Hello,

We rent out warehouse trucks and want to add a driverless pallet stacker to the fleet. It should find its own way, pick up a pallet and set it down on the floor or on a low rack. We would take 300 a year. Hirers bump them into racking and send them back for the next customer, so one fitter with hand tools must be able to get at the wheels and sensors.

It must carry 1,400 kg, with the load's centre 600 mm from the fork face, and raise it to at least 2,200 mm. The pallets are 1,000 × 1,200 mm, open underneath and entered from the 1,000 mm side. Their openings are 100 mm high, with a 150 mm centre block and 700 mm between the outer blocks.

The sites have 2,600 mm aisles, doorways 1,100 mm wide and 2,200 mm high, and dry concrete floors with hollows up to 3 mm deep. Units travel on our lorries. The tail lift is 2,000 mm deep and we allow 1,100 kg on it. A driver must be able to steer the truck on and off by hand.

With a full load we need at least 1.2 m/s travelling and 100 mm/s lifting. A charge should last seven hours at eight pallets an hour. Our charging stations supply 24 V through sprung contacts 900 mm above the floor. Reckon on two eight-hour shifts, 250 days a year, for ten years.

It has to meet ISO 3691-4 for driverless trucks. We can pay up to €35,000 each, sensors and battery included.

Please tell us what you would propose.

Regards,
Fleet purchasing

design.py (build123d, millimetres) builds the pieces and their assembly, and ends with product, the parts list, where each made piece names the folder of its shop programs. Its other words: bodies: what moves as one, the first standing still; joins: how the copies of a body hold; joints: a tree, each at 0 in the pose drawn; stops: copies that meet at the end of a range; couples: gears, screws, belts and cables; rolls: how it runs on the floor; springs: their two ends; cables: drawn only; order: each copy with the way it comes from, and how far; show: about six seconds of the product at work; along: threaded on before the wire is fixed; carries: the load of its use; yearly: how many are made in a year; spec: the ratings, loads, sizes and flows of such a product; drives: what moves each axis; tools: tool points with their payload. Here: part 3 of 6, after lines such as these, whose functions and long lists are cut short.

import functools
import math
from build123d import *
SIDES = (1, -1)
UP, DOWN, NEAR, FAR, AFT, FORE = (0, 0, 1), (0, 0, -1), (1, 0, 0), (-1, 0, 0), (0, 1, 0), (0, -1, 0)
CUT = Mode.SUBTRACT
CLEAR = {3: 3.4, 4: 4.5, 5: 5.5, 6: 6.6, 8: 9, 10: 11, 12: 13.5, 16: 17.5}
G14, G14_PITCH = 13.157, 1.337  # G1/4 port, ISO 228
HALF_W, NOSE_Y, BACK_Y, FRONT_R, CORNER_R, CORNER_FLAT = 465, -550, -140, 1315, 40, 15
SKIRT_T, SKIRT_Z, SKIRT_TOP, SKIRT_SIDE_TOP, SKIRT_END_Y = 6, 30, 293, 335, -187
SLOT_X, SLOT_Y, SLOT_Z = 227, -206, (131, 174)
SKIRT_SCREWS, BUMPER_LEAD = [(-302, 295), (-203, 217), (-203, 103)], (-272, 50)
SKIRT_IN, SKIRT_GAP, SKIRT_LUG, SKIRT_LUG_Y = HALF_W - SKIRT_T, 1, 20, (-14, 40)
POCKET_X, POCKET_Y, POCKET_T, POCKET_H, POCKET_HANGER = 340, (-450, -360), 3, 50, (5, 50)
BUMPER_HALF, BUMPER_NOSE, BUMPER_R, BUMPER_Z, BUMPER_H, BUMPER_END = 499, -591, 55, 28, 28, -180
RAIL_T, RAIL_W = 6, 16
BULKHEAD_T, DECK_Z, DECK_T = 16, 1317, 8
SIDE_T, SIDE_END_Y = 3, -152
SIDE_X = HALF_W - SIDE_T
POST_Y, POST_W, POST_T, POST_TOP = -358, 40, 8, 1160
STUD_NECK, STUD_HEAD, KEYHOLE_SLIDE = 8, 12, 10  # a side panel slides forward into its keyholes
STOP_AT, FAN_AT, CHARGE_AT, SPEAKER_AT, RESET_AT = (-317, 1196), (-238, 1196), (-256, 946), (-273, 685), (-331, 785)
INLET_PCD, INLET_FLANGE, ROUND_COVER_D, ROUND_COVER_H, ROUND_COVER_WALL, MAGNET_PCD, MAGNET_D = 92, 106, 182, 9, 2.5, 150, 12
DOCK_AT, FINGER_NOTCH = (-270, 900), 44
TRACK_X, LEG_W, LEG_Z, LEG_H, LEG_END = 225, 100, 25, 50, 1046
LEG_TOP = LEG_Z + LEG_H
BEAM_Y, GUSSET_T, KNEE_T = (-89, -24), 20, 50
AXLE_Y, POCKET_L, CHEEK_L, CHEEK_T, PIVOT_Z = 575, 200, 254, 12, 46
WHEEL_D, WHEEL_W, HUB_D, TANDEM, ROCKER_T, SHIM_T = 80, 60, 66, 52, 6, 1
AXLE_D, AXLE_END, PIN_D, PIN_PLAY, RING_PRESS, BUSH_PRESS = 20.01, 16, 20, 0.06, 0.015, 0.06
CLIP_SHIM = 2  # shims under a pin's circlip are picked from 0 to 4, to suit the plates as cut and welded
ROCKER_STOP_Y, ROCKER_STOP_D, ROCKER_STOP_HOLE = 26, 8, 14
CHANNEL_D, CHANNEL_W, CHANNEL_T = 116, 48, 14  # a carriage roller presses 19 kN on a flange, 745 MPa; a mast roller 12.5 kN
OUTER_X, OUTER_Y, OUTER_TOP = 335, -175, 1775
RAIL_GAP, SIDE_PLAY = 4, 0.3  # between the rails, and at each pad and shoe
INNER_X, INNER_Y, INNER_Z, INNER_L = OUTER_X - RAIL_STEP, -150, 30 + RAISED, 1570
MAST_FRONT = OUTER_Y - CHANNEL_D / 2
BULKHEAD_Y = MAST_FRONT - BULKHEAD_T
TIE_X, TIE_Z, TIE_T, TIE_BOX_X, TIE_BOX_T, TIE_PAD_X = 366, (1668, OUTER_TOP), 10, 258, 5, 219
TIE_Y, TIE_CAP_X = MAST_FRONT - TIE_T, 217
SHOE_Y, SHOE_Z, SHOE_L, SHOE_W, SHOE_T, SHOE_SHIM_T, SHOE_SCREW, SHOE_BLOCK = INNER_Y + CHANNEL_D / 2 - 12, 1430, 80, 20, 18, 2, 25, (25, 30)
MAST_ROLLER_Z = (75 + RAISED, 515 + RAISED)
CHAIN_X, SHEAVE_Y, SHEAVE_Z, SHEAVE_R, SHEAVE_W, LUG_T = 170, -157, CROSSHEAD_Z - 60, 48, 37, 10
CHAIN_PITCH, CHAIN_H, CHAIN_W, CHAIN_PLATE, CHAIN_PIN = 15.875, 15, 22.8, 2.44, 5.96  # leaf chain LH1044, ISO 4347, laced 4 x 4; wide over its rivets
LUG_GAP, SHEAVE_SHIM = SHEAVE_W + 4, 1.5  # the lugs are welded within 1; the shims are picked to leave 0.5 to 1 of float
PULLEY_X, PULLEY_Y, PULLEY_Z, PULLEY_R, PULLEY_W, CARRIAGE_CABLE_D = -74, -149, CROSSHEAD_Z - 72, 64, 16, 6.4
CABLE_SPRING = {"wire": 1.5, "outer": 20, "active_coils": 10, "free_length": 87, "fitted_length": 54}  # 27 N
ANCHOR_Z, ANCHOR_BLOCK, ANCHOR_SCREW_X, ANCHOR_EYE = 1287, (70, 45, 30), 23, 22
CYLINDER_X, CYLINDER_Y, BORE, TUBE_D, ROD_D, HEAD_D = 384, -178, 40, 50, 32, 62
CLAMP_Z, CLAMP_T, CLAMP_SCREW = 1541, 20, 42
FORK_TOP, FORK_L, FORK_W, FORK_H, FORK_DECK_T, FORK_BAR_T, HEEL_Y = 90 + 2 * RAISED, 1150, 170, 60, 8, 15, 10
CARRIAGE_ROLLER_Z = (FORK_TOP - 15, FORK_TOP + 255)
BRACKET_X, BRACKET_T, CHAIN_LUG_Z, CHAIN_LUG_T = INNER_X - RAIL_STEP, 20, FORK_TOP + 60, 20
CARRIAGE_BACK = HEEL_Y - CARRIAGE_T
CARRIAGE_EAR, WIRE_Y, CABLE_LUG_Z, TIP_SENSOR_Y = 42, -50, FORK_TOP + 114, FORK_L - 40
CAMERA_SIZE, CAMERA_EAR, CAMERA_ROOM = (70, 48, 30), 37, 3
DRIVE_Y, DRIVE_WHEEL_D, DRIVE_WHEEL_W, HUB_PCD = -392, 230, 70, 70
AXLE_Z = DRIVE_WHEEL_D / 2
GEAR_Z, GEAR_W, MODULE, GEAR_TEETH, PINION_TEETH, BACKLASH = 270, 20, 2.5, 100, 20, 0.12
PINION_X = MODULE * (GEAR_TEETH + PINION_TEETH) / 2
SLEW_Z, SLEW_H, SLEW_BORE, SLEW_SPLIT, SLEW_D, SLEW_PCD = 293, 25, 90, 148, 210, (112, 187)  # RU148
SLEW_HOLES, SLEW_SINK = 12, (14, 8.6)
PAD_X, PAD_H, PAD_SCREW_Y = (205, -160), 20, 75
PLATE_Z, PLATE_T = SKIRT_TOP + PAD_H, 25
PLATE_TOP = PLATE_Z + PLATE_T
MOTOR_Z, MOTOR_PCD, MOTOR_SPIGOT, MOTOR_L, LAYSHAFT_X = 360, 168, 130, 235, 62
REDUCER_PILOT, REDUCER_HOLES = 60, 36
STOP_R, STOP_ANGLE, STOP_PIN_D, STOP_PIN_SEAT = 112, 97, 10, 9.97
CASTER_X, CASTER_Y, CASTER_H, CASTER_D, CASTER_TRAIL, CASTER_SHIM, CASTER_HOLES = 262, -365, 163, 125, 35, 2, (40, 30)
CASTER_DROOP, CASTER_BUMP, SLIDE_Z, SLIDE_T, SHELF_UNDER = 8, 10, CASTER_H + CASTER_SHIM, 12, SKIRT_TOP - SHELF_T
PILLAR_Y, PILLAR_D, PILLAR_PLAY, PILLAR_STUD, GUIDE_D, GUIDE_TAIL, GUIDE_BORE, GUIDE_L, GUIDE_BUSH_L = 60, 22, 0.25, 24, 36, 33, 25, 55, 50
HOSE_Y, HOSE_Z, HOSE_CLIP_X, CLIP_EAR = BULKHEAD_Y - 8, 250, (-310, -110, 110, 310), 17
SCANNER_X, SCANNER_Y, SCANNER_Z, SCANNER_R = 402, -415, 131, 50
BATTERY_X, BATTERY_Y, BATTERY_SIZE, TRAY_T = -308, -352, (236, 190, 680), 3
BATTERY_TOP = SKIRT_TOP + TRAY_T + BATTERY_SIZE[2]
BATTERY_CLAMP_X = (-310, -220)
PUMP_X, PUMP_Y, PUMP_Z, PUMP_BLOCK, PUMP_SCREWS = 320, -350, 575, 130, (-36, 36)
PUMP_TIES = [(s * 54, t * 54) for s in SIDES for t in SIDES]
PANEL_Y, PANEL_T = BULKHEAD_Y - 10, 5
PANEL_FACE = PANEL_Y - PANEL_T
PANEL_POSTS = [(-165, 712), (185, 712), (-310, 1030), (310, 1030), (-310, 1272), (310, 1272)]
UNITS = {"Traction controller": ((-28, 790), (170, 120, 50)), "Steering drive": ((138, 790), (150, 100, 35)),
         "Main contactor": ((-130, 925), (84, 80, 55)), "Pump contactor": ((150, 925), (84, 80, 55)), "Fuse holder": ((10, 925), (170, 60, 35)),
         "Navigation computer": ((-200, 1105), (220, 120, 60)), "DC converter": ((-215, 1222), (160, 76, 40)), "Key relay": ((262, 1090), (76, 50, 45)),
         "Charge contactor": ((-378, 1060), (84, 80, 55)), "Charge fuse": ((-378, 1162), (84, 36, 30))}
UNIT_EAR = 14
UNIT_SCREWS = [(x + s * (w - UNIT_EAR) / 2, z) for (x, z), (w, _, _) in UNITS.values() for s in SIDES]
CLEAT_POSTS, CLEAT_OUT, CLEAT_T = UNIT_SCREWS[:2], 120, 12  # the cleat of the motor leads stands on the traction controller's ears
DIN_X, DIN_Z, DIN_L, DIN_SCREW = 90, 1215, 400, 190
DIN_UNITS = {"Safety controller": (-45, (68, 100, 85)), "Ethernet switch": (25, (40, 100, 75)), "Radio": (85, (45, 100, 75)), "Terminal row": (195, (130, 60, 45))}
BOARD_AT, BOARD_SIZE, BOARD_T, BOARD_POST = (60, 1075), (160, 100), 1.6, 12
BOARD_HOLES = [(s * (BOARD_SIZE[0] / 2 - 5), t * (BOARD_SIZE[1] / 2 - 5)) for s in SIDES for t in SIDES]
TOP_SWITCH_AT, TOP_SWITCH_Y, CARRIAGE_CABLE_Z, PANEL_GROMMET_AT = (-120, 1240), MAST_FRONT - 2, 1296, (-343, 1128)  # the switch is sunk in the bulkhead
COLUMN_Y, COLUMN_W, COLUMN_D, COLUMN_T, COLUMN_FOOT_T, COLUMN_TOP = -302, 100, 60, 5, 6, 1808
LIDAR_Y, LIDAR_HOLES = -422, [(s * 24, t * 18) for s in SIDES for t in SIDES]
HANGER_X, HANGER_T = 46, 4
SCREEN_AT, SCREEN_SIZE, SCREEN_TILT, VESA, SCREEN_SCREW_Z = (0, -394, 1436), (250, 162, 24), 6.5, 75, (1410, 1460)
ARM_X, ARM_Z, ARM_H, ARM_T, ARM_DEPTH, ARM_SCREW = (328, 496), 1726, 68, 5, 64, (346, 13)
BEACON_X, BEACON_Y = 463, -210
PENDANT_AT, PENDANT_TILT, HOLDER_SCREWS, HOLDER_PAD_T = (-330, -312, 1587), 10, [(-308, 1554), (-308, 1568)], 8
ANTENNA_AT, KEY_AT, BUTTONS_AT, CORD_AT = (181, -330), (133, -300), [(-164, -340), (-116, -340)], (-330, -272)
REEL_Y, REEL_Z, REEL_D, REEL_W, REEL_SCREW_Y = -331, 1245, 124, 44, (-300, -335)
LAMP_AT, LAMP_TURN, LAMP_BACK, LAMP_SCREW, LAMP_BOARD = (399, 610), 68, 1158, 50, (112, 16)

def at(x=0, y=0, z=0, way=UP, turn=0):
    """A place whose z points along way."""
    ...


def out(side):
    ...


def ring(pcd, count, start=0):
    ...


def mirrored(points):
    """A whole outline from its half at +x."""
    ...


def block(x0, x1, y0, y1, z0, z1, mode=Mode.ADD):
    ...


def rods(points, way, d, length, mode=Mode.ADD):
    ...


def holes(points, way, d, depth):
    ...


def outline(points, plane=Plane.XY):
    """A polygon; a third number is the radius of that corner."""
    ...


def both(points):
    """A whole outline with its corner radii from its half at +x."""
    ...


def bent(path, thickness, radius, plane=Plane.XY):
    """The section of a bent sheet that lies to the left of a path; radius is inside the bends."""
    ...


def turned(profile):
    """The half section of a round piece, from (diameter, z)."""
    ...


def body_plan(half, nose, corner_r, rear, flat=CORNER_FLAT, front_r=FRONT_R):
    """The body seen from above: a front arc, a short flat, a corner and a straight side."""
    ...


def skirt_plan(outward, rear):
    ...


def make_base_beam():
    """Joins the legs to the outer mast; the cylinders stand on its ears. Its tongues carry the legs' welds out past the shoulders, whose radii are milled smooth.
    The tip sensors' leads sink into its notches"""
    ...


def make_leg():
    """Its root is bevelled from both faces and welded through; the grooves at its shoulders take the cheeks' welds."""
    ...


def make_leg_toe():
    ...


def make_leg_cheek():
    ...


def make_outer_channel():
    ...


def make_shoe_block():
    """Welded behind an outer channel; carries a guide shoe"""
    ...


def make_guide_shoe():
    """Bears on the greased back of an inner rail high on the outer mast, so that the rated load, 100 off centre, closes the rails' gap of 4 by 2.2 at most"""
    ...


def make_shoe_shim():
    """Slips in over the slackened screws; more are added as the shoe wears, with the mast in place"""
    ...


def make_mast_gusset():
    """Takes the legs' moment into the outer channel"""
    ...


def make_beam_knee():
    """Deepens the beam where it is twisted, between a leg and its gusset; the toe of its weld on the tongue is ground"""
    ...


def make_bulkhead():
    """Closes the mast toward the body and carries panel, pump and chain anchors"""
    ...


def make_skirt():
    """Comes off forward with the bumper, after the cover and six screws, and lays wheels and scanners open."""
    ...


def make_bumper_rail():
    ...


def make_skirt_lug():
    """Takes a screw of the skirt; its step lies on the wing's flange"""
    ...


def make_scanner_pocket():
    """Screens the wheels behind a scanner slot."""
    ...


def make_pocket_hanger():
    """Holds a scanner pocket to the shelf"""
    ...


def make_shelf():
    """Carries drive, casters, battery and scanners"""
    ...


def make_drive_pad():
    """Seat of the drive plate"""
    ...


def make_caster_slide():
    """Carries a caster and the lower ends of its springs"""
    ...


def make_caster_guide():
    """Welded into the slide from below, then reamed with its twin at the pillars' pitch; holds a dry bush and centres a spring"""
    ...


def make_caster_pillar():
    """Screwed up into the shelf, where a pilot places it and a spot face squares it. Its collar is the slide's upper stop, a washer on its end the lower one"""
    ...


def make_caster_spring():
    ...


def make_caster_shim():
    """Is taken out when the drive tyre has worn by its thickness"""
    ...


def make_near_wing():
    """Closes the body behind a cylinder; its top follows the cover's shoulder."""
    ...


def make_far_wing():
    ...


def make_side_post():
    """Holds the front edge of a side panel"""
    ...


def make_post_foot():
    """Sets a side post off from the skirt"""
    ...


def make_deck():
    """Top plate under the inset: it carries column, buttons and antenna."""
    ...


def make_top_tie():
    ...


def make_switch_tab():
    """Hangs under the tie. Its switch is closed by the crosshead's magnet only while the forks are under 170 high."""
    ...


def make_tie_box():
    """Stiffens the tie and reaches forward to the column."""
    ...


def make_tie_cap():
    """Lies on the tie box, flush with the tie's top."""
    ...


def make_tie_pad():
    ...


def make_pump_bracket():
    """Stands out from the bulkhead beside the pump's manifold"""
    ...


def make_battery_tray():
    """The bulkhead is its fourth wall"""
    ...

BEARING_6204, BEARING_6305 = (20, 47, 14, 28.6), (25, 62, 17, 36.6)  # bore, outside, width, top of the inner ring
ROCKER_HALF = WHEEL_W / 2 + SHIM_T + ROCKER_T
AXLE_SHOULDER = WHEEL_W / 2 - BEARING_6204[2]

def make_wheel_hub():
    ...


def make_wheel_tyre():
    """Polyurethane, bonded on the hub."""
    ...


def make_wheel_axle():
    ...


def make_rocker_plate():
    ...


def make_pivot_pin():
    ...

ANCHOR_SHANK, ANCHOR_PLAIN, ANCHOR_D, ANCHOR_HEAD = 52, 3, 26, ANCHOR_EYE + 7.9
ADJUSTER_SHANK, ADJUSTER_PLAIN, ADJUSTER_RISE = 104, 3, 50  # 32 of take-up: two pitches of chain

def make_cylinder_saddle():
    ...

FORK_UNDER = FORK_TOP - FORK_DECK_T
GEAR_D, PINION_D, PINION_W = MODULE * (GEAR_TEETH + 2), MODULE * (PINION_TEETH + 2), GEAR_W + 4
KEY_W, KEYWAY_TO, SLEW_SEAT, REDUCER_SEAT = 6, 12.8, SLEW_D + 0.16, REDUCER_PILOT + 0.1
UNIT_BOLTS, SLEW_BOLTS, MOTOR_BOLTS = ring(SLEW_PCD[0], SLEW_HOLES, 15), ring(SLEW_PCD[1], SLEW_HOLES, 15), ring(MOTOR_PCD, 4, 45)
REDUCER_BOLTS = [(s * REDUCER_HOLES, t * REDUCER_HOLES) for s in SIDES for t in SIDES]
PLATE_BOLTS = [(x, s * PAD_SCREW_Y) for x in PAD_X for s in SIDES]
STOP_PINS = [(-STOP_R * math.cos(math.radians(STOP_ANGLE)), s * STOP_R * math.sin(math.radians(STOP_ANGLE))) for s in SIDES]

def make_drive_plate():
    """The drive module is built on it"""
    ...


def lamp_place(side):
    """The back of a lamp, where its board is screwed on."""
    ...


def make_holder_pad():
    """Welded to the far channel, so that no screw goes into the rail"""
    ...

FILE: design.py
def make_pendant_holder():
    """The pendant's grip hangs in its keyhole, and lifts out with 4 of room round its collar."""
    tilt, wall = math.radians(PENDANT_TILT), MAST_FRONT - HOLDER_PAD_T - PENDANT_AT[1]
    shelf = Rot(PENDANT_TILT, 0, 0)
    with BuildPart() as part:
        extrude(bent([(wall, -70), (wall, wall * math.tan(tilt)), (-30 * math.cos(tilt), -30 * math.sin(tilt))], 4, 4, Plane.YZ), 32, both=True)
        add(shelf * Cylinder(21, 20, mode=Mode.PRIVATE), mode=CUT)
        add(shelf * Pos(0, -25, 0) * Box(12, 50, 20, mode=Mode.PRIVATE), mode=CUT)
        holes([(x - PENDANT_AT[0], wall, z - PENDANT_AT[2]) for x, z in HOLDER_SCREWS], FORE, CLEAR[5], 4)
    return part.part


# ---------------------------------------------------------------- panel and boards

def make_electrical_panel():
    on = lambda points: [(x, 0, z) for x, z in points]
    with BuildPart() as part:
        extrude(outline([(-178, 700, 5), (220, 700, 5), (220, 1018, 5), (325, 1018, 5), (325, 1284, 5), (-325, 1284, 5), (-325, 1186, 5), (-424, 1186, 5), (-424, 1018, 5),
                         (-178, 1018, 5)], Plane.XZ), PANEL_T, FORE)
        holes(on([PANEL_GROMMET_AT]), FORE, 20, PANEL_T)
        holes(on(PANEL_POSTS), FORE, CLEAR[6], PANEL_T)
        holes(on([TOP_SWITCH_AT]), FORE, 22, PANEL_T)
        holes(on(UNIT_SCREWS + [(DIN_X + s * DIN_SCREW, DIN_Z) for s in SIDES]), FORE, 5, PANEL_T)
        holes(on((BOARD_AT[0] + x, BOARD_AT[1] + z) for x, z in BOARD_HOLES), FORE, 4.2, PANEL_T)
    return part.part


def make_io_board():
    """Switches valve, pump contactor, lamps and fan on orders by CAN"""
    with BuildPart() as part:
        with BuildSketch():
            RectangleRounded(*BOARD_SIZE, 3)
            with Locations(*BOARD_HOLES):
                Circle(1.6, mode=CUT)
        extrude(amount=BOARD_T)
    return part.part


def make_lamp_board():
    """Six white LEDs behind a shoulder lens"""
    with BuildPart() as part:
        with BuildSketch():
            RectangleRounded(*LAMP_BOARD, 3)
            with GridLocations(2 * LAMP_SCREW, 0, 2, 1):
                Circle(1.6, mode=CUT)
        extrude(amount=BOARD_T)
    return part.part


# ---------------------------------------------------------------- standard parts

CAP_HEAD = {3: 5.5, 4: 7, 5: 8.5, 6: 10, 8: 13, 10: 16, 12: 18}
BUTTON_HEAD = {4: (7.6, 2.2), 5: (9.5, 2.75), 6: (10.5, 3.3), 8: (14, 4.4)}
NUT = {4: (7, 3.2), 5: (8, 4.7), 12: (17, 4), 16: (24, 14.8), 22: (28, 5)}
NYLON_RING = {4: 1.8, 5: 1.5}


def hexagon(across, z, height, mode=Mode.ADD):
    extrude(outline(ring(across / math.cos(math.pi / 6), 6), Plane.XY.offset(z)), height, UP, mode=mode)


def shank(d, length):
    return [(0, -length), (d - 1, -length), (d, 0.5 - length)]


def cap_screw(d, length):
    """ISO 4762"""
    with BuildPart() as part:
        revolve(turned([*shank(d, length), (d, 0), (CAP_HEAD[d], 0), (CAP_HEAD[d], 0.9 * d), (CAP_HEAD[d] - 0.2 * d, d), (0, d)]))
        hexagon(0.8 * d, 0.45 * d, d, CUT)
    return part.part


def button_screw(d, length):
    """ISO 7380"""
    head, high = BUTTON_HEAD[d]
    with BuildPart() as part:
        revolve(turned([*shank(d, length), (d, 0), (head, 0), (head, 0.15 * high), (0.85 * head, 0.5 * high), (0.8 * d, high), (0, high)]))
        hexagon(0.6 * d, 0.4 * high, high, CUT)
    return part.part


def flat_screw(d, length):
    """ISO 10642"""
    with BuildPart() as part:
        revolve(turned([*shank(d, length), (d, -0.62 * d), (2.24 * d, 0), (0, 0)]))
        hexagon(0.6 * d, -0.4 * d, d, CUT)
    return part.part


def tapping_screw(d, length):
    with BuildPart() as part:
        revolve(turned([(0, -length), (0.2 * d, -length), (d, 0.8 * d - length), (d, 0), (1.9 * d, 0), (1.9 * d, 0.48 * d), (1.24 * d, 0.83 * d), (0, 0.83 * d)]))
    return part.part


def pin(d, length):
    """Dowel, stud or set screw, from z = 0 up."""
    with BuildPart() as part:
        revolve(turned([(0, 0), (d - 0.8, 0), (d, 0.4), (d, length - 0.6), (d - 1.2, length), (0, length)]))
    return part.part


def set_screw(d, length):
    """ISO 4026"""
    with BuildPart() as part:
        revolve(turned([*shank(d, length), (d, 0), (0, 0)]))
        hexagon(d / 2, -d / 2, d, CUT)
    return part.part


def nut(d):
    with BuildPart() as part:
        hexagon(NUT[d][0], 0, NUT[d][1])
        holes([(0, 0, 0)], UP, d, NUT[d][1])
    return part.part


def lock_nut(d):
    """ISO 10511"""
    across, high = NUT[d]
    with BuildPart() as part:
        hexagon(across, 0, high)
        rods([(0, 0, high)], UP, across - 0.5, NYLON_RING[d])
        holes([(0, 0, 0)], UP, d, high + NYLON_RING[d])
    return part.part


def sleeve(bore, outside, length):
    """Washer, shim, seal, magnet or bearing ring, from z = 0 up."""
    with BuildPart() as part:
        revolve(turned([(bore, 0), (outside, 0), (outside, length), (bore, length)]))
    return part.part


def inner_ring(bearing):
    return sleeve(bearing[0], bearing[3], bearing[2])


def outer_ring(bearing):
    return sleeve(bearing[3] + 0.6, bearing[1], bearing[2])


def circlip(groove, outside, thickness):
    """A split ring: a DIN 471 circlip or a guide band."""
    with BuildPart() as part:
        revolve(turned([(groove, 0), (outside, 0), (outside, thickness), (groove, thickness)]))
        block(-2, 2, 0, outside, 0, thickness, CUT)
    return part.part


def spacer(d, across, length, stud):
    """Hexagon spacer, male below and female above."""
    with BuildPart() as part:
        hexagon(across, 0, length)
        rods([(0, 0, 0)], DOWN, d, stud)
        holes([(0, 0, length)], DOWN, d, min(length - 2, 2.5 * d))
    return part.part


def solid_of(profile):
    with BuildPart() as part:
        revolve(turned(profile))
    return part.part


def grommet(hole, wall, bore):
    """Its groove takes the wall from z = 0 up."""
    return solid_of([(bore, -2), (hole + 5, -2), (hole + 5, 0), (hole, 0), (hole, wall), (hole + 3, wall), (hole, wall + 2), (bore, wall + 2)])


def cable_gland():
    """M16 x 1.5, for cables of 5 to 10 mm."""
    with BuildPart() as part:
        hexagon(19, 0, 3.5)
        hexagon(19, 5.5, 13.5)
        revolve(turned([(0, -8), (16, -8), (16, 0), (15.2, 0), (15.2, 19), (19, 19), (15.2, 25), (0, 25)]))
        holes([(0, 0, -8)], UP, 9.2, 33)
    return part.part

def barrel_sensor():
    """M12 x 1, its face at z = 0."""
    with BuildPart() as part:
        revolve(turned([(0, 0), (12, 0), (12, 40), (9, 40), (9, 50), (0, 50)]))
    return part.part


def make_anchor_pin():
    """Grooved for a DIN 6799 clip."""
    d, grip = CHAIN_PIN, ANCHOR_D + 0.2
    return solid_of([(0, -2), (10, -2), (10, 0), (d, 0), (d, grip), (5, grip), (5, grip + 0.75), (d, grip + 0.75), (d, grip + 2.5), (5, grip + 3), (0, grip + 3)])


def make_chain_end():
    """The last inner and outer link of a leaf chain, from the hole for the anchor's pin upward."""
    with BuildPart() as part:
        for start, packs in [(0, [(-3, -1), (1, 3)]), (CHAIN_PITCH, [(-4, -3), (-1, 1), (3, 4)])]:
            for a, b in packs:
                with BuildSketch(Plane.YZ.offset(a * CHAIN_PLATE)):
                    with Locations((0, start + CHAIN_PITCH / 2)):
                        SlotCenterToCenter(CHAIN_PITCH, CHAIN_H, rotation=90)
                extrude(amount=(b - a) * CHAIN_PLATE)
        rods([(-CHAIN_W / 2, 0, k * CHAIN_PITCH) for k in (1, 2)], NEAR, CHAIN_PIN, CHAIN_W)
        holes([(-CHAIN_W / 2, 0, 0)], NEAR, 6, CHAIN_W)
    return part.part


def keyhole_stud(wall):
    """Clinched flush in a side panel; its head lies behind a wall."""
    grip = SIDE_T + wall + 0.2
    return solid_of([(0, 0), (STUD_NECK + 0.08, 0), (STUD_NECK + 0.08, SIDE_T), (STUD_NECK, SIDE_T), (STUD_NECK, grip),
                     (STUD_HEAD, grip), (STUD_HEAD, grip + 1.5), (STUD_HEAD - 2, grip + 2.5), (0, grip + 2.5)])


def make_hose_clip():
    """DIN 3016, with a rubber lining; its ear lies on z = 0."""
    rise = BULKHEAD_Y - HOSE_Y
    with BuildPart() as part:
        rods([(-7.5, 0, rise)], NEAR, 2 * rise, 15)
        block(-7.5, 7.5, -CLIP_EAR - 7, 0, 0, 2)
        holes([(-7.5, 0, rise)], NEAR, 13.2, 15)
        holes([(0, -CLIP_EAR, 0)], UP, CLEAR[6], 2)
    return part.part


def make_lead_cleat():
    """Grips the three motor leads in line with their terminals."""
    wide = UNITS["Traction controller"][1][0]
    with BuildPart() as part:
        extrude(outline(both([(wide / 2, -12, 4), (wide / 2, 12, 4)])), CLEAT_T, UP)
        holes([(s * (wide - UNIT_EAR) / 2, 0, 0) for s in SIDES], UP, CLEAR[5], CLEAT_T)
        holes([(k * (wide - 2 * UNIT_EAR) / 5, 0, 0) for k in range(3)], UP, 10.2, CLEAT_T)
    return part.part


def hexagon_plug(d, length, across, high):
    """A breather or bleed valve, with its thread below z = 0."""
    with BuildPart() as part:
        rods([(0, 0, 0)], DOWN, d, length)
        hexagon(across, 0, high / 2)
        rods([(0, 0, high / 2)], UP, 0.7 * across, high / 2)
    return part.part


def make_key():
    """DIN 6885, 6 x 6 x 18"""
    with BuildPart() as part:
        block(6.5, 12.5, -KEY_W / 2, KEY_W / 2, 3, 21)
    return part.part


# ---------------------------------------------------------------- bought drive units

def make_gearbox():
    """Iron housing with an oil bath; its neck centres ring gear, slewing bearing and motor adapter."""
    with BuildPart() as part:
        rods([(0, 0, 236)], UP, 238, GEAR_Z - 236)
        rods([(0, 0, GEAR_Z)], UP, SLEW_BORE - 0.04, SLEW_Z + SLEW_H + 8 - GEAR_Z)
        extrude(outline(both([(70, 45, 69), (70, 238)]), Plane.YZ.offset(40)), 58, NEAR)
        rods([(12, 0, AXLE_Z)], NEAR, 84, 30)
        holes([(12, 0, AXLE_Z)], NEAR, 40.4, 80)
        holes([(44, 0, AXLE_Z)], NEAR, 128, 30)
        holes([(LAYSHAFT_X, 0, 160)], UP, 20.4, 98)
        holes([(LAYSHAFT_X, 0, 240)], UP, 102, 15)
        holes([(0, 0, 240)], UP, 26, 100)
        holes([(x, y, GEAR_Z) for x, y in UNIT_BOLTS], DOWN, 8, 14)
    return part.part


def make_output_shaft():
    """Wheel flange and spiral bevel crown wheel, on taper roller bearings."""
    with BuildPart() as part:
        revolve(turned([(0, -15), (39.9, -15), (39.9, -5), (92, -5), (92, 10), (40, 10), (40, 45), (124, 45), (124, 51.5), (40, 51.5), (40, 91), (0, 91)]))
        holes([(x, y, -5) for x, y in ring(HUB_PCD, 5)], UP, 10, 15)
    return part.part


def make_layshaft():
    """Helical wheel above, bevel pinion below."""
    return solid_of([(0, 161), (20, 161), (20, 241), (99, 241), (99, 254), (20, 254), (20, 257), (0, 257)])


def make_input_shaft():
    """Helical pinion, with a splined socket for the motor."""
    return solid_of([(0, 241), (24, 241), (24, 254), (25.6, 256), (25.6, 340), (16, 340), (16, 320), (0, 320)])


def make_drive_wheel():
    rim, half = DRIVE_WHEEL_D - 50, DRIVE_WHEEL_W / 2
    with BuildPart() as part:
        revolve(turned([(40, -15), (rim - 20, -15), (rim - 16, -half), (rim, -half), (rim, half), (rim - 16, half), (rim - 20, -5), (40, -5)]))
        holes([(x, y, -15) for x, y in ring(HUB_PCD, 5)], UP, CLEAR[10], 10)
    return part.part


def make_drive_tyre():
    half = DRIVE_WHEEL_W / 2
    with BuildPart() as part:
        revolve(outline([(AXLE_Z - 25, -half), (AXLE_Z, -half, 6), (AXLE_Z, half, 6), (AXLE_Z - 25, half)], Plane.XZ))
    return part.part


def make_motor_stator():
    with BuildPart() as part:
        revolve(turned([(20.4, -4), (MOTOR_SPIGOT - 0.05, -4), (MOTOR_SPIGOT - 0.05, 0), (190, 0), (190, 10), (136, 10), (136, 24), (144, 24), (144, 205), (136, 205),
                        (136, MOTOR_L), (20.4, MOTOR_L), (20.4, 205), (91, 205), (91, 25), (20.4, 25)]))
        holes([(x, y, 0) for x, y in MOTOR_BOLTS], UP, CLEAR[8], 10)
        block(-36, 36, 60, 88, 170, 205)
        rods([(x, 79, 205) for x in (-24, 0, 24)], UP, 12, 10)  # terminals U, V and W
    return part.part


def make_motor_rotor():
    return solid_of([(0, -40), (16, -40), (16, -20), (20, -20), (20, 28), (90, 28), (90, 202), (20, 202), (20, MOTOR_L + 65), (0, MOTOR_L + 65)])


def make_brake():
    """Spring-applied; the coil lifts it."""
    return solid_of([(100, 0), (122, 0), (122, 50), (21, 50), (21, 9), (100, 9)])


def make_motor_encoder():
    return solid_of([(20.4, 0), (58, 0), (58, 24), (0, 24), (0, 17), (20.4, 17)])


def make_slewing_inner():
    with BuildPart() as part:
        revolve(turned([(SLEW_BORE, 0), (SLEW_SPLIT - 1, 0), (SLEW_SPLIT - 1, SLEW_H), (SLEW_BORE, SLEW_H)]))
        holes([(x, y, 0) for x, y in UNIT_BOLTS], UP, CLEAR[8], SLEW_H)
    return part.part


def make_slewing_outer():
    with BuildPart() as part:
        revolve(turned([(SLEW_SPLIT - 0.6, 0), (SLEW_D, 0), (SLEW_D, SLEW_H), (SLEW_SPLIT - 0.6, SLEW_H)]))
        holes([(x, y, 0) for x, y in SLEW_BOLTS], UP, CLEAR[8], SLEW_H)
        holes([(x, y, 0) for x, y in SLEW_BOLTS], UP, *SLEW_SINK)
    return part.part


STEER_SHOULDER = GEAR_Z - 2 + PINION_W - PLATE_TOP


def make_steering_reducer():
    with BuildPart() as part:
        extrude(outline(both([(45, -45, 6), (45, 45, 6)])), 10, UP)
        rods([(0, 0, -33)], UP, REDUCER_PILOT, 33)
        rods([(0, 0, 10)], UP, 80, 85)
        holes([(0, 0, -33)], UP, 26.4, 53)
        holes([(0, 0, 20)], UP, 62, 50)
        holes([(0, 0, 70)], UP, 14.4, 25)
        holes([(x, y, 0) for x, y in REDUCER_BOLTS], UP, CLEAR[6], 10)
    return part.part


def make_steering_shaft():
    """Planet carrier and keyed output shaft."""
    end = STEER_SHOULDER - PINION_W + 0.5
    with BuildPart() as part:
        revolve(turned([(0, end), (19.98, end), (19.98, STEER_SHOULDER), (26, STEER_SHOULDER), (26, 21), (60, 21), (60, 60), (0, 60)]))
        block(6.5, 12, -KEY_W / 2, KEY_W / 2, end + 2.5, end + 20.5, CUT)
        holes([(0, 0, end)], UP, 6, 16)
    return part.part


def make_steering_motor():
    with BuildPart() as part:
        extrude(outline(both([(30, -30, 6), (30, 30, 6)]), Plane.XY.offset(95)), 105, UP)
        rods([(0, 0, 200)], UP, 54, 24)  # absolute encoder
        holes([(0, 0, 95)], UP, 14.4, 12)
        holes([(0, 0, 107)], UP, 33, 84)
        block(-12, 12, 30, 40, 170, 192)
    return part.part


def make_steering_rotor():
    return solid_of([(0, 60.5), (14, 60.5), (14, 108), (32, 108), (32, 190), (0, 190)])


def make_caster_plate():
    with BuildPart() as part:
        extrude(outline(both([(52, -42, 6), (52, 42, 6)]), Plane.XY.offset(CASTER_H)), 6, DOWN)
        rods([(0, 0, CASTER_H - 6)], DOWN, 64, 12)
        rods([(0, 0, CASTER_H - 18)], DOWN, 20, 12)
        holes([(s * CASTER_HOLES[0], t * CASTER_HOLES[1], CASTER_H) for s in SIDES for t in SIDES], DOWN, CLEAR[8], 6)
    return part.part


def make_caster_fork():
    crown, axle = CASTER_H - 18, CASTER_D / 2
    with BuildPart() as part:
        rods([(0, 0, crown)], DOWN, 76, 12)
        for s in SIDES:
            extrude(outline([(-22, crown - 6), (22, crown - 6), (CASTER_TRAIL + 20, axle - 16, 12), (CASTER_TRAIL - 16, axle - 16, 10)], Plane.YZ.offset(s * 25.5)), 5, out(s))
        rods([(-30, CASTER_TRAIL, axle)], NEAR, 12, 60)
        holes([(0, 0, crown)], DOWN, 20.2, 12)
    return part.part


def make_caster_wheel():
    with BuildPart() as part:
        revolve(outline([(6.1, -25), (CASTER_D / 2, -25, 6), (CASTER_D / 2, 25, 6), (6.1, 25)], Plane.XZ))
    return part.part


def make_pump_manifold():
    """Holds the gear pump, the check and relief valves and the proportional lowering valve."""
    half = PUMP_BLOCK / 2
    with BuildPart() as part:
        block(-half, half, -half, half, 0, 70)
        holes([(-half, y, 35) for y in PUMP_SCREWS], NEAR, 10, 18)
        holes([(x, y, 0) for x, y in PUMP_TIES], UP, CLEAR[6], 70)
        rods([(20, -half, 35)], FORE, 38, 42)  # lowering valve's coil
        rods([(-30, -half, 35)], FORE, 22, 24)  # relief valve
        rods([(half, y, 35) for y in (10, 40)], NEAR, 20, 14)  # ports to the two cylinders
    return part.part


def make_pump_motor():
    with BuildPart() as part:
        extrude(outline(both([(63, -63, 8), (63, 63, 8)]), Plane.XY.offset(70)), 14, UP)
        revolve(turned([(0, 84), (114, 84), (114, 250), (122, 250), (122, 284), (0, 284)]))
        holes([(x, y, 70) for x, y in PUMP_TIES], UP, CLEAR[6], 14)
        rods([(s * 25, 0, 284) for s in SIDES], UP, 14, 14)
    return part.part


def make_oil_tank():
    with BuildPart() as part:
        extrude(outline(both([(85, -90, 25), (85, 90, 25)])), 272, DOWN)
        extrude(outline(both([(81, -86, 21), (81, 86, 21)]), Plane.XY.offset(-4)), 264, DOWN, mode=CUT)
        rods([(-48, -78, 0)], UP, 22, 12)  # filler and breather
        rods([(x, y, 0) for x, y in PUMP_TIES], DOWN, 16, 24)
        holes([(x, y, 0) for x, y in PUMP_TIES], DOWN, 6, 20)
        holes([(0, 0, 0)], DOWN, 90, 4)
    return part.part


def make_burst_valve():
    """An elbow that shuts if its hose breaks."""
    with BuildPart() as part:
        rods([(0, 0, 0)], DOWN, G14, 12)
        rods([(0, 0, 0)], UP, 19, 30)
        rods([(0, 0, 20)], AFT, 16, 26)
        holes([(0, 0, -12)], UP, 6, 34)
        holes([(0, 0, 20)], AFT, 6, 26)
    return part.part


# ---------------------------------------------------------------- bought electrics

def make_battery():
    x, y, z = BATTERY_SIZE
    with BuildPart() as part:
        extrude(outline(both([(x / 2, -y / 2, 6), (x / 2, y / 2, 6)])), z, UP)
        rods([(70, t, z) for t in (-10, -50)], UP, 22, 16)  # plus and minus
        block(-110, -20, -60, -30, z, z + 14)  # charging and CAN sockets
        holes([(bolt - BATTERY_X, BULKHEAD_Y - 40 - BATTERY_Y, z) for bolt in BATTERY_CLAMP_X], DOWN, 8, 14)
    return part.part


def make_battery_plug():
    """Pulled by its handle, it makes the whole truck dead"""
    with BuildPart() as part:
        extrude(outline([(45, -72, 5), (95, -72, 5), (95, 12, 5), (45, 12, 5)]), 30, UP)
        block(64, 76, -100, -72, 8, 30)
        block(64, 76, -92, -72, 8, 22, CUT)
        holes([(70, t, 0) for t in (-10, -50)], UP, 22, 16)
    return part.part


def make_cord_reel():
    """Pays out three metres of the pendant's cord, and winds it in again"""
    with BuildPart() as part:
        rods([(-REEL_W / 2, REEL_Y, REEL_Z)], NEAR, REEL_D, REEL_W)
        block(-REEL_W / 2, REEL_W / 2, REEL_SCREW_Y[1] - 10, REEL_SCREW_Y[0] + 10, REEL_Z, DECK_Z)
        holes([(0, y, DECK_Z) for y in REEL_SCREW_Y], DOWN, 5, 12)
    return part.part


def eared_box(wide, high, deep, ear=UNIT_EAR, fins=0, studs=0):
    """A unit that stands on two screwed ears, with cooling fins or terminal studs on its face."""
    with BuildPart() as part:
        extrude(outline(both([(wide / 2, -high / 2, 3), (wide / 2, high / 2, 3)])), 3, UP)
        extrude(outline(both([(wide / 2 - ear, -high / 2, 4), (wide / 2 - ear, high / 2, 4)])), deep, UP)
        holes([(s * (wide - ear) / 2, 0, 0) for s in SIDES], UP, CLEAR[5], 3)
        inside = wide - 2 * ear
        for k in range(fins):
            x = inside * ((k + 1) / (fins + 1) - 0.5)
            block(x - 3, x + 3, -high, high, deep - 8, deep, CUT)
        if studs:
            rods([(inside * ((k + 0.5) / studs - 0.5), 0, deep) for k in range(studs)], UP, 12, 10)
    return part.part


def make_din_rail():
    """Top-hat rail 35 x 7.5, EN 60715"""
    with BuildPart() as part:
        half = [(13.5, 0), (13.5, 6.5), (17.5, 6.5), (17.5, 7.5), (12.5, 7.5), (12.5, 1)]
        extrude(outline(mirrored(half), Plane.YZ), DIN_L / 2, both=True)
        holes([(s * DIN_SCREW, 0, 0) for s in SIDES], UP, CLEAR[5], 1)
    return part.part


def din_unit(wide, high, deep):
    """Clips over the top-hat rail."""
    with BuildPart() as part:
        extrude(outline(both([(wide / 2, -high / 2, 2), (wide / 2, high / 2, 2)]), Plane.XY.offset(4)), deep, UP)
        extrude(outline(mirrored([(15, 0), (15, 6.5), (17.5, 6.5), (17.5, 7.5)]), Plane.YZ), wide, both=True, mode=CUT)
        for s in SIDES:
            block(4 - wide / 2, wide / 2 - 4, s * (high / 2 - 4), s * (high / 2 - 16), deep - 4, deep + 4, CUT)  # plug sockets
    return part.part


def make_scanner():
    """Hangs with its window down."""
    with BuildPart() as part:
        extrude(outline([(-SCANNER_R, -40, 8), (SCANNER_R, -SCANNER_R, 44), (SCANNER_R, SCANNER_R, 44), (-SCANNER_R, 40, 8)], Plane.XY.offset(36)), 74, UP)
        holes([(-SCANNER_R, s * 18, 72) for s in SIDES], NEAR, 5, 10)
        with Locations(Rot(0, 0, -35), Rot(0, 0, 35)):
            with Locations((SCANNER_R, 0, 72)):
                Box(8, 22, 40, mode=CUT)  # status display
        with Locations(Rot(0, 0, -70), Rot(0, 0, -55), Rot(0, 0, 55), Rot(0, 0, 70)):
            with Locations(*(at(SCANNER_R, 0, z, FAR) for z in (66, 82))):
                Cylinder(2, 10, mode=CUT)  # status lamps
    return part.part


def make_lidar():
    with BuildPart() as part:
        extrude(outline(both([(32.5, -32.5, 5), (32.5, 32.5, 5)])), 32, UP)
        chamfer(part.edges().group_by(Axis.Z)[-1], 4)
        rods([(0, 0, 32)], UP, 52, 5)
        rods([(0, 32.5, 14)], AFT, 12, 50)
        holes([(x, y, 0) for x, y in LIDAR_HOLES], UP, 3, 6)
    return part.part


def dome(d, z, high):
    with BuildPart() as part:
        revolve(outline([(0, z), (d / 2, z), (d / 2, z + high, d / 2 - 1), (0, z + high)], Plane.XZ))
    return part.part


def pivot_bosses():
    rods([(-HANGER_X, 0, 0)], NEAR, 24, 2 * HANGER_X)
    for s in SIDES:
        holes([(s * HANGER_X, 0, 0)], out(-s), 6, 12)


def make_spot():
    """Ribbed lamp that throws a blue spot ahead of the truck."""
    with BuildPart() as body:
        revolve(outline([(0, -4), (38, -4), (38, -7), (44, -7), (44, 14), (41, 16), (38, 72, 16), (0, 76)], Plane.XZ))
        with Locations((0, 0, 55)):
            with PolarLocations(38, 12, 15):
                Box(22, 5, 64, mode=CUT)
    with BuildPart() as part:
        add(Pos(0, -18, 0) * Rot(-8, 0, 0) * body.part)
        pivot_bosses()
    return part.part


def make_obstacle_sensor():
    with BuildPart() as part:
        extrude(outline([(8, 6), (-10, 6), (-54, -26), (-90, -24), (-86, -40), (-40, -48), (8, -16)], Plane.YZ), 33, both=True)
        with Locations(Pos(0, -32, -58) * Rot(-30, 0, 0)):
            Box(62, 62, 40)
            with Locations((0, 0, -20)):
                Cylinder(22, 6)
        pivot_bosses()
    return part.part


def make_screen():
    wide, high, deep = SCREEN_SIZE
    with BuildPart() as part:
        extrude(outline(both([(wide / 2, -high / 2, 5), (wide / 2, high / 2, 5)])), deep, DOWN)
        block(-114, 114, -61, 61, -1.5, 0, CUT)
        holes([(s * VESA / 2, t * VESA / 2, -deep) for s in SIDES for t in SIDES], UP, 4, 8)
    return part.part


def make_screen_glass():
    with BuildPart() as part:
        block(-113, 113, -60, 60, -1.5, 0)
    return part.part


def pendant_arch(inset, y):
    return outline(both([(46 - inset, inset), (50 - inset, 80 - inset, 30 - inset), (0, 88 - inset, 60)]), Plane.XZ.offset(-y))


def make_pendant():
    with BuildPart() as part:
        extrude(pendant_arch(0, -26), 92, AFT)
        extrude(pendant_arch(6, -26), 12, AFT, mode=CUT)
        revolve(turned([(0, 0), (33, 0), (33, -40), (28, -103), (34, -110), (34, -116), (27, -122), (19, -200), (0, -200)]))
        for s in SIDES:
            rods([(s * 44, 32, 42)], out(s), 24, 7)  # enabling buttons
    return part.part


def make_pendant_face():
    with BuildPart() as part:
        extrude(pendant_arch(6, -16), 2, AFT)
        rods([(x, -16, z) for x, z in [(-28, 42), (28, 42)]], FORE, 11, 4)
        rods([(0, -16, 24)], FORE, 12, 14)  # joystick
    return part.part


def panel_head(profile):
    """The part of a 22 mm panel device that stands out, on its threaded neck."""
    return solid_of([(0, -18), (22, -18), (22, 0), *profile])


def make_contact_block():
    with BuildPart() as part:
        rods([(0, 0, 0)], UP, 34, 18)
        block(-15, 15, -18, 18, 18, 46)
        holes([(0, 0, 0)], UP, 22, 16)
    return part.part


def make_key_switch():
    with BuildPart() as part:
        revolve(turned([(0, -18), (22, -18), (22, 0), (29, 0), (29, 16), (22, 18), (0, 18)]))
        block(-11, 11, -2, 2, 18, 39)
    return part.part


def make_pallet_camera():
    """Its flange lies on the back of the carriage plate, and its face, with two lenses and a projector, 3 behind the plate's front"""
    wide, high, deep = CAMERA_SIZE
    with BuildPart() as part:
        extrude(outline(both([(wide / 2, -CAMERA_EAR - 7, 4), (wide / 2, CAMERA_EAR + 7, 4)])), 3, DOWN)
        extrude(outline(both([(wide / 2, -high / 2, 4), (wide / 2, high / 2, 4)])), deep - 3, UP)
        holes([(0, s * CAMERA_EAR, 0) for s in SIDES], DOWN, CLEAR[5], 3)
        holes([(x, 0, deep - 3) for x in (-25, 0, 25)], DOWN, 12, 1)
    return part.part


def make_inlet():
    with BuildPart() as part:
        revolve(turned([(0, -45), (70, -45), (70, 0), (INLET_FLANGE, 0), (INLET_FLANGE, 3), (60, 3), (60, -30), (0, -30)]))
        rods([(s * 15, 0, -30) for s in SIDES], UP, 10, 24)
        rods([(0, -18, -30)], UP, 4, 18)  # pilot
        holes([(x, y, 0) for x, y in ring(INLET_PCD, 4, 45)], UP, CLEAR[4], 3)
    return part.part


def make_dock_contacts():
    """Two bars for the brushes of a charging station, and a pilot between them; dead until the station feeds the charge contactor's coil through the pilot"""
    with BuildPart() as part:
        extrude(outline(both([(60, -70, 8), (60, 70, 8)])), 3, UP)
        rods([(0, 0, 0)], DOWN, 70, 25)
        for z0, z1 in [(-64, -40), (-8, 8), (40, 64)]:
            extrude(outline(both([(56, 3), (44, 11)]), Plane.XZ.offset(-z0)), z1 - z0, AFT)
        holes([(x, y, 0) for x, y in ring(INLET_PCD, 4, 45)], UP, CLEAR[4], 3)
    return part.part


def make_fan():
    with BuildPart() as part:
        extrude(outline(both([(40, -40, 4), (40, 40, 4)])), 25, UP)
        holes([(0, 0, 0)], UP, 76, 22)
        holes([(x, y, 22) for x, y in ring(42, 12) + ring(64, 18)], UP, 9, 3)  # finger guard
        rods([(0, 0, 3)], UP, 30, 20)
        holes([(s * 35.75, t * 35.75, 0) for s in SIDES for t in SIDES], UP, CLEAR[4], 25)
    return part.part


def make_speaker():
    with BuildPart() as part:
        extrude(outline(both([(12, -56, 8), (42, 0, 38), (12, 56, 8)])), 3, UP)
        revolve(turned([(0, 3), (74, 3), (44, 20), (44, 32), (0, 32)]))
        revolve(turned([(0, 0), (68, 0), (20, 14), (0, 14)]), mode=CUT)
        holes([(0, s * 48, 0) for s in SIDES], UP, CLEAR[4], 3)
    return part.part


def make_wire_eye():
    with BuildPart() as part:
        rods([(0, 0, 0)], DOWN, 6, 11)
        rods([(0, 0, 0)], UP, 14, 5)
        rods([(0, -2.5, 12)], AFT, 18, 5)
        holes([(0, -2.5, 12)], AFT, 9, 5)
    return part.part


def make_bumper():
    """Rubber switch strip that is pushed over the rail."""
    with BuildPart() as part:
        extrude(body_plan(BUMPER_HALF, BUMPER_NOSE, BUMPER_R, BUMPER_END), BUMPER_H, UP)
        fillet(part.edges().filter_by(Axis.Z, reverse=True).filter_by(lambda edge: edge.center().Y < BUMPER_END - 1), BUMPER_H / 2 - 1)
        extrude(skirt_plan(0.4, 0), BUMPER_H, UP, mode=CUT)
        extrude(Pos(0, 0, (BUMPER_H - RAIL_T) / 2) * skirt_plan(RAIL_W + 0.4, 0), RAIL_T, UP, mode=CUT)
    return part.part


# ---------------------------------------------------------------- where things stand

PAIRS = [(s, t) for s in SIDES for t in SIDES]
LOAD_WHEELS = [(s * TRACK_X, AXLE_Y + t * TANDEM, WHEEL_D / 2) for s, t in PAIRS]
WHEEL_BEARINGS = [at(x + t * AXLE_SHOULDER, y, z, out(t)) for x, y, z in LOAD_WHEELS for t in SIDES]
PIVOTS = [at(s * (TRACK_X + LEG_W / 2), AXLE_Y, PIVOT_Z, out(-s)) for s in SIDES]
LEG_SIDES = [at(s * TRACK_X, AXLE_Y, 0, turn=90 - 90 * t) for s, t in PAIRS]  # x points out of the leg
ROLLERS = [at(s * x, y, z, out(s)) for x, y, heights in [(INNER_X, OUTER_Y, MAST_ROLLER_Z), (BRACKET_X, INNER_Y, CARRIAGE_ROLLER_Z)] for s in SIDES for z in heights]
SHOES = [Pos(0, SHOE_Y, SHOE_Z) * Rot(0, 90 - 90 * s, 0) * Pos(INNER_X + SIDE_PLAY, 0, 0) for s in SIDES]  # x points out of the mast
FOOT_TIE = Pos(0, INNER_Y - CHANNEL_D / 2 + CHANNEL_T, INNER_Z)
SHEAVES = [(s * CHAIN_X, SHEAVE_Y, SHEAVE_Z) for s in SIDES]
SHEAVE_BEARINGS = [at(x + t * (SHEAVE_W / 2 - BEARING_6305[2]), y, z, out(t)) for x, y, z in SHEAVES for t in SIDES]
SHEAVE_PINS = [at(s * (CHAIN_X - LUG_GAP / 2 - LUG_T), SHEAVE_Y, SHEAVE_Z, out(s)) for s in SIDES]
PULLEY_FACE = PULLEY_X + PULLEY_W / 2 + 0.2
ANCHORS = [(s * CHAIN_X, SHEAVE_Y - SHEAVE_R, ANCHOR_Z + ANCHOR_SHANK) for s in SIDES]
ADJUSTERS = [(s * CHAIN_X, SHEAVE_Y + SHEAVE_R, CHAIN_LUG_Z + CHAIN_LUG_T + ADJUSTER_RISE) for s in SIDES]
ANCHOR_PINS = [at(x - s * ANCHOR_D / 2, y, z + ANCHOR_EYE, out(s), turn=90) for (x, y, z), s in zip(ANCHORS + ADJUSTERS, 2 * SIDES)]
CYLINDERS = [Pos(s * CYLINDER_X, CYLINDER_Y, 0) for s in SIDES]
CLAMPS = [at(s * CYLINDER_X, CYLINDER_Y, CLAMP_Z, turn=90 - 90 * s) for s in SIDES]
FORKS = [Pos(s * TRACK_X, HEEL_Y, FORK_UNDER) for s in SIDES]
DRIVE, DRIVE_AXLE = Pos(0, DRIVE_Y, 0), at(0, DRIVE_Y, AXLE_Z, NEAR)
STEERING = Pos(PINION_X, DRIVE_Y, PLATE_TOP)
PINION_TURN = Rot(0, 0, 180 / PINION_TEETH)
PINION_PLACE = Pos(PINION_X, DRIVE_Y, GEAR_Z - 2) * PINION_TURN
CASTERS = [Pos(s * CASTER_X, CASTER_Y, 0) for s in SIDES]
PILLARS = [place * Pos(0, t * PILLAR_Y, 0) for place in CASTERS for t in SIDES]
SKIRT_FIXINGS = [Pos(0, y, z) * Rot(0, 90 - 90 * s, 0) for s in SIDES for y, z in SKIRT_SCREWS]
HOSE_CLIPS = [at(x, BULKHEAD_Y, HOSE_Z, FORE) for x in HOSE_CLIP_X]
PLUNGER = (PULLEY_X, PULLEY_Y + PULLEY_R, CABLE_LUG_Z - CABLE_SPRING["fitted_length"])
SCANNERS = [at(s * SCANNER_X, SCANNER_Y, SCANNER_Z, turn=90 - 90 * s) for s in SIDES]
PUMP = Pos(PUMP_X, PUMP_Y, PUMP_Z)
BATTERY_CLAMP = Pos(sum(BATTERY_CLAMP_X) / 2, BULKHEAD_Y, BATTERY_TOP)
ARMS = [Pos(0, TIE_Y, ARM_Z) * Rot(0, 90 - 90 * s, 0) for s in SIDES]
BEACONS = [Pos(s * BEACON_X, BEACON_Y, ARM_Z + ARM_H / 2) for s in SIDES]
DECK_DEVICES = [KEY_AT, *BUTTONS_AT]
CHARGE, DOCK = at(HALF_W, *CHARGE_AT, NEAR), at(-HALF_W, *DOCK_AT, FAR)
IO_BOARD = at(BOARD_AT[0], PANEL_Y - BOARD_POST, BOARD_AT[1], FORE)
LAMP_BOARDS = [lamp_place(s) * Pos(0, 0, -BOARD_T) for s in SIDES]
COLUMN_FRONT, COLUMN_BACK = COLUMN_Y - COLUMN_D / 2, COLUMN_Y + COLUMN_D / 2


def times(part, places):
    return [place * part for place in places]


def on_panel(x, z, out_by=0):
    return at(x, PANEL_FACE - out_by, z, FORE)


def panel_unit(name, **face):
    place, size = UNITS[name]
    return on_panel(*place) * eared_box(*size, **face)


def rail_unit(name):
    x, size = DIN_UNITS[name]
    return on_panel(x, DIN_Z) * din_unit(*size)


def carriage_unit(place, high, deep):
    return at(place[0], CARRIAGE_BACK, place[1], FORE) * eared_box(2 * CARRIAGE_EAR + UNIT_EAR, high, deep)


if __name__ == "__main__":
    assembly = Compound(children=[
        Pos(0, 0, LEG_Z) * make_base_beam(),  # Base beam-1
        *times(make_leg(), [Pos(s * TRACK_X, 0, LEG_Z) for s in SIDES]),  # Leg
        *times(make_leg_toe(), [Pos(s * TRACK_X, 0, LEG_Z) for s in SIDES]),  # Leg toe
        *times(make_leg_cheek(), [place * Pos((LEG_W - CHEEK_T) / 2, 0, LEG_Z) for place in LEG_SIDES]),  # Leg cheek
        *times(make_outer_channel(), [at(s * OUTER_X, OUTER_Y, LEG_Z, turn=90 * s) for s in SIDES]),  # Outer channel
        *times(make_mast_gusset(), [Pos(s * (OUTER_X - CHANNEL_W / 2), OUTER_Y + CHANNEL_D / 2, LEG_TOP) for s in SIDES]),  # Mast gusset
        *times(make_beam_knee(), [Pos(s * (OUTER_X - (CHANNEL_W + GUSSET_T + KNEE_T) / 2), 0, LEG_TOP) for s in SIDES]),  # Beam knee
        Pos(0, BULKHEAD_Y, 0) * make_bulkhead(),  # Bulkhead-1
        Pos(0, TIE_Y, 0) * make_top_tie(),  # Top tie-1
        Pos(0, TIE_Y, 0) * make_switch_tab(),  # Switch tab-1
        Pos() * make_tie_box(),  # Tie box-1
        Pos(0, 0, TIE_Z[1]) * make_tie_cap(),  # Tie cap-1
        *times(make_tie_pad(), [Pos(s * TIE_PAD_X, COLUMN_BACK, sum(TIE_Z) / 2) for s in SIDES]),  # Tie pad

        *times(make_cylinder_saddle(), CLAMPS),  # Cylinder saddle
        *times(make_shoe_block(), [place * Pos(SHOE_T + SHOE_SHIM_T, 0, 0) for place in SHOES]),  # Shoe block
        *times(make_shoe_shim(), [place * Pos(SHOE_T, 0, 0) for place in SHOES]),  # Shoe shim
        *times(make_guide_shoe(), SHOES),  # Guide shoe
        *times(cap_screw(8, 40), [place * at(SHOE_T + SHOE_SHIM_T + SHOE_BLOCK[0], 0, t * SHOE_SCREW, NEAR) for place in SHOES for t in SIDES]),  # Shoe screw
        Pos(0, MAST_FRONT, 0) * make_holder_pad(),  # Holder pad-1
        Pos(*PENDANT_AT) * make_pendant_holder(),  # Pendant holder-1
        *times(button_screw(5, 10), [at(x, MAST_FRONT - HOLDER_PAD_T - 4, z, FORE) for x, z in HOLDER_SCREWS]),  # Holder screw
        Pos() * make_near_wing(),  # Near wing-1
        Pos() * make_far_wing(),  # Far wing-1
        Pos(0, 0, SKIRT_TOP) * make_shelf(),  # Shelf-1
        *times(make_drive_pad(), [Pos(x, DRIVE_Y, SKIRT_TOP) for x in PAD_X]),  # Drive pad
        Pos(PUMP_X - PUMP_BLOCK / 2, 0, PUMP_Z) * make_pump_bracket(),  # Pump bracket-1
        Pos() * make_skirt(),  # Skirt-1
        *times(make_skirt_lug(), [place * Pos(SKIRT_IN, 0, 0) for place in SKIRT_FIXINGS]),  # Skirt lug
        *times(flat_screw(8, 20), [place * at(HALF_W, 0, 0, NEAR) for place in SKIRT_FIXINGS]),  # Skirt screw
        *times(make_scanner_pocket(), [Pos(0, 0, sum(SLOT_Z) / 2) * Rot(0, 90 - 90 * s, 0) for s in SIDES]),  # Scanner pocket
        *times(make_pocket_hanger(), [Pos(s * (POCKET_X - POCKET_T - POCKET_HANGER[0] / 2), sum(POCKET_Y) / 2, 0) for s in SIDES]),  # Pocket hanger
        Pos(0, 0, BUMPER_Z + (BUMPER_H - RAIL_T) / 2) * make_bumper_rail(),  # Bumper rail-1
        *times(make_post_foot(), [Pos(s * (SIDE_X - 1.5 * POST_T), POST_Y, SKIRT_TOP) for s in SIDES]),  # Post foot
        *times(make_side_post(), [Pos(s * (SIDE_X - POST_T / 2), POST_Y, 0) for s in SIDES]),  # Side post
        Pos(0, 0, DECK_Z) * make_deck(),  # Deck-1
        Pos(BATTERY_X, BATTERY_Y, SKIRT_TOP) * make_battery_tray(),  # Battery tray-1
        Pos(0, 0, BUMPER_Z) * make_bumper(),  # Bumper-1

        *times(make_wheel_hub(), [at(*p, NEAR) for p in LOAD_WHEELS]),  # Wheel hub
        *times(make_wheel_tyre(), [at(*p, NEAR) for p in LOAD_WHEELS]),  # Wheel tyre
        *times(make_wheel_axle(), [at(*p, NEAR) for p in LOAD_WHEELS]),  # Wheel axle
        *times(inner_ring(BEARING_6204), WHEEL_BEARINGS),  # Wheel bearing inner
        *times(outer_ring(BEARING_6204), WHEEL_BEARINGS),  # Wheel bearing outer
        *times(sleeve(20.1, 28, SHIM_T), [place * Pos(0, 0, BEARING_6204[2]) for place in WHEEL_BEARINGS]),  # Wheel shim
        *times(make_rocker_plate(), [place * Pos(ROCKER_HALF - ROCKER_T / 2, 0, WHEEL_D / 2) for place in LEG_SIDES]),  # Rocker plate
        *times(make_pivot_pin(), PIVOTS),  # Pivot pin
        *times(sleeve(20.1, 28, CLIP_SHIM), [place * Pos(0, 0, LEG_W) for place in PIVOTS]),  # Pivot shim
        *times(circlip(19, 23.6, 1.2), [place * Pos(0, 0, LEG_W + CLIP_SHIM + 0.25) for place in PIVOTS]),  # Pivot circlip
        *times(set_screw(6, 16), [Pos(s * TRACK_X + t * (LEG_W - CHEEK_T) / 2, AXLE_Y, PIVOT_Z + (PIN_D - PIN_PLAY) / 2 + 16) for s, t in PAIRS]),  # Pivot set screw
        *times(flat_screw(ROCKER_STOP_D, 18), [place * at(LEG_W / 2, ROCKER_STOP_Y, PIVOT_Z, NEAR) for place in LEG_SIDES]),  # Rocker stop
        *times(make_caster_pillar(), [place * Pos(0, 0, SHELF_UNDER) for place in PILLARS]),  # Caster pillar
        *times(make_caster_slide(), [place * Pos(0, 0, SLIDE_Z) for place in CASTERS]),  # Caster slide
        *times(make_caster_guide(), [place * Pos(0, 0, SLIDE_Z) for place in PILLARS]),  # Caster guide
        *times(sleeve(PILLAR_D, GUIDE_BORE + BUSH_PRESS, GUIDE_BUSH_L), [place * Pos(0, 0, SLIDE_Z + (GUIDE_L - GUIDE_BUSH_L) / 2) for place in PILLARS]),  # Guide bush
        *times(make_caster_spring(), [place * Pos(0, 0, SLIDE_Z + SLIDE_T) for place in PILLARS]),  # Caster spring
        *times(sleeve(8.4, 32, 3), [place * Pos(0, 0, SLIDE_Z - CASTER_DROOP - 3) for place in PILLARS]),  # Pillar washer
        *times(cap_screw(8, 16), [place * at(0, 0, SLIDE_Z - CASTER_DROOP - 3, DOWN) for place in PILLARS]),  # Pillar screw
        *times(make_caster_shim(), [place * Pos(0, 0, CASTER_H) for place in CASTERS]),  # Caster shim
        *times(make_caster_plate(), CASTERS),  # Caster plate
        *times(make_caster_fork(), CASTERS),  # Caster fork
        *times(make_caster_wheel(), [place * at(0, CASTER_TRAIL, CASTER_D / 2, NEAR) for place in CASTERS]),  # Caster wheel
        *times(cap_screw(8, 20), [place * at(s * CASTER_HOLES[0], t * CASTER_HOLES[1], CASTER_H - 6, DOWN) for place in CASTERS for s, t in PAIRS]),  # Caster screw

        DRIVE * Pos(0, 0, PLATE_Z) * make_drive_plate(),  # Drive plate-1
        *times(cap_screw(12, 40), [DRIVE * Pos(x, y, PLATE_TOP) for x, y in PLATE_BOLTS]),  # Drive plate screw
        *times(pin(STOP_PIN_D, 40), [DRIVE * Pos(x, y, PLATE_TOP - 43) for x, y in STOP_PINS]),  # Steering stop
        DRIVE * Pos(-STOP_R - 2, 0, PLATE_Z - 3) * barrel_sensor(),  # Steering switch-1
        DRIVE * Pos(0, 0, SLEW_Z) * make_slewing_outer(),  # Slewing outer ring-1
        DRIVE * Pos(0, 0, SLEW_Z) * make_slewing_inner(),  # Slewing inner ring-1
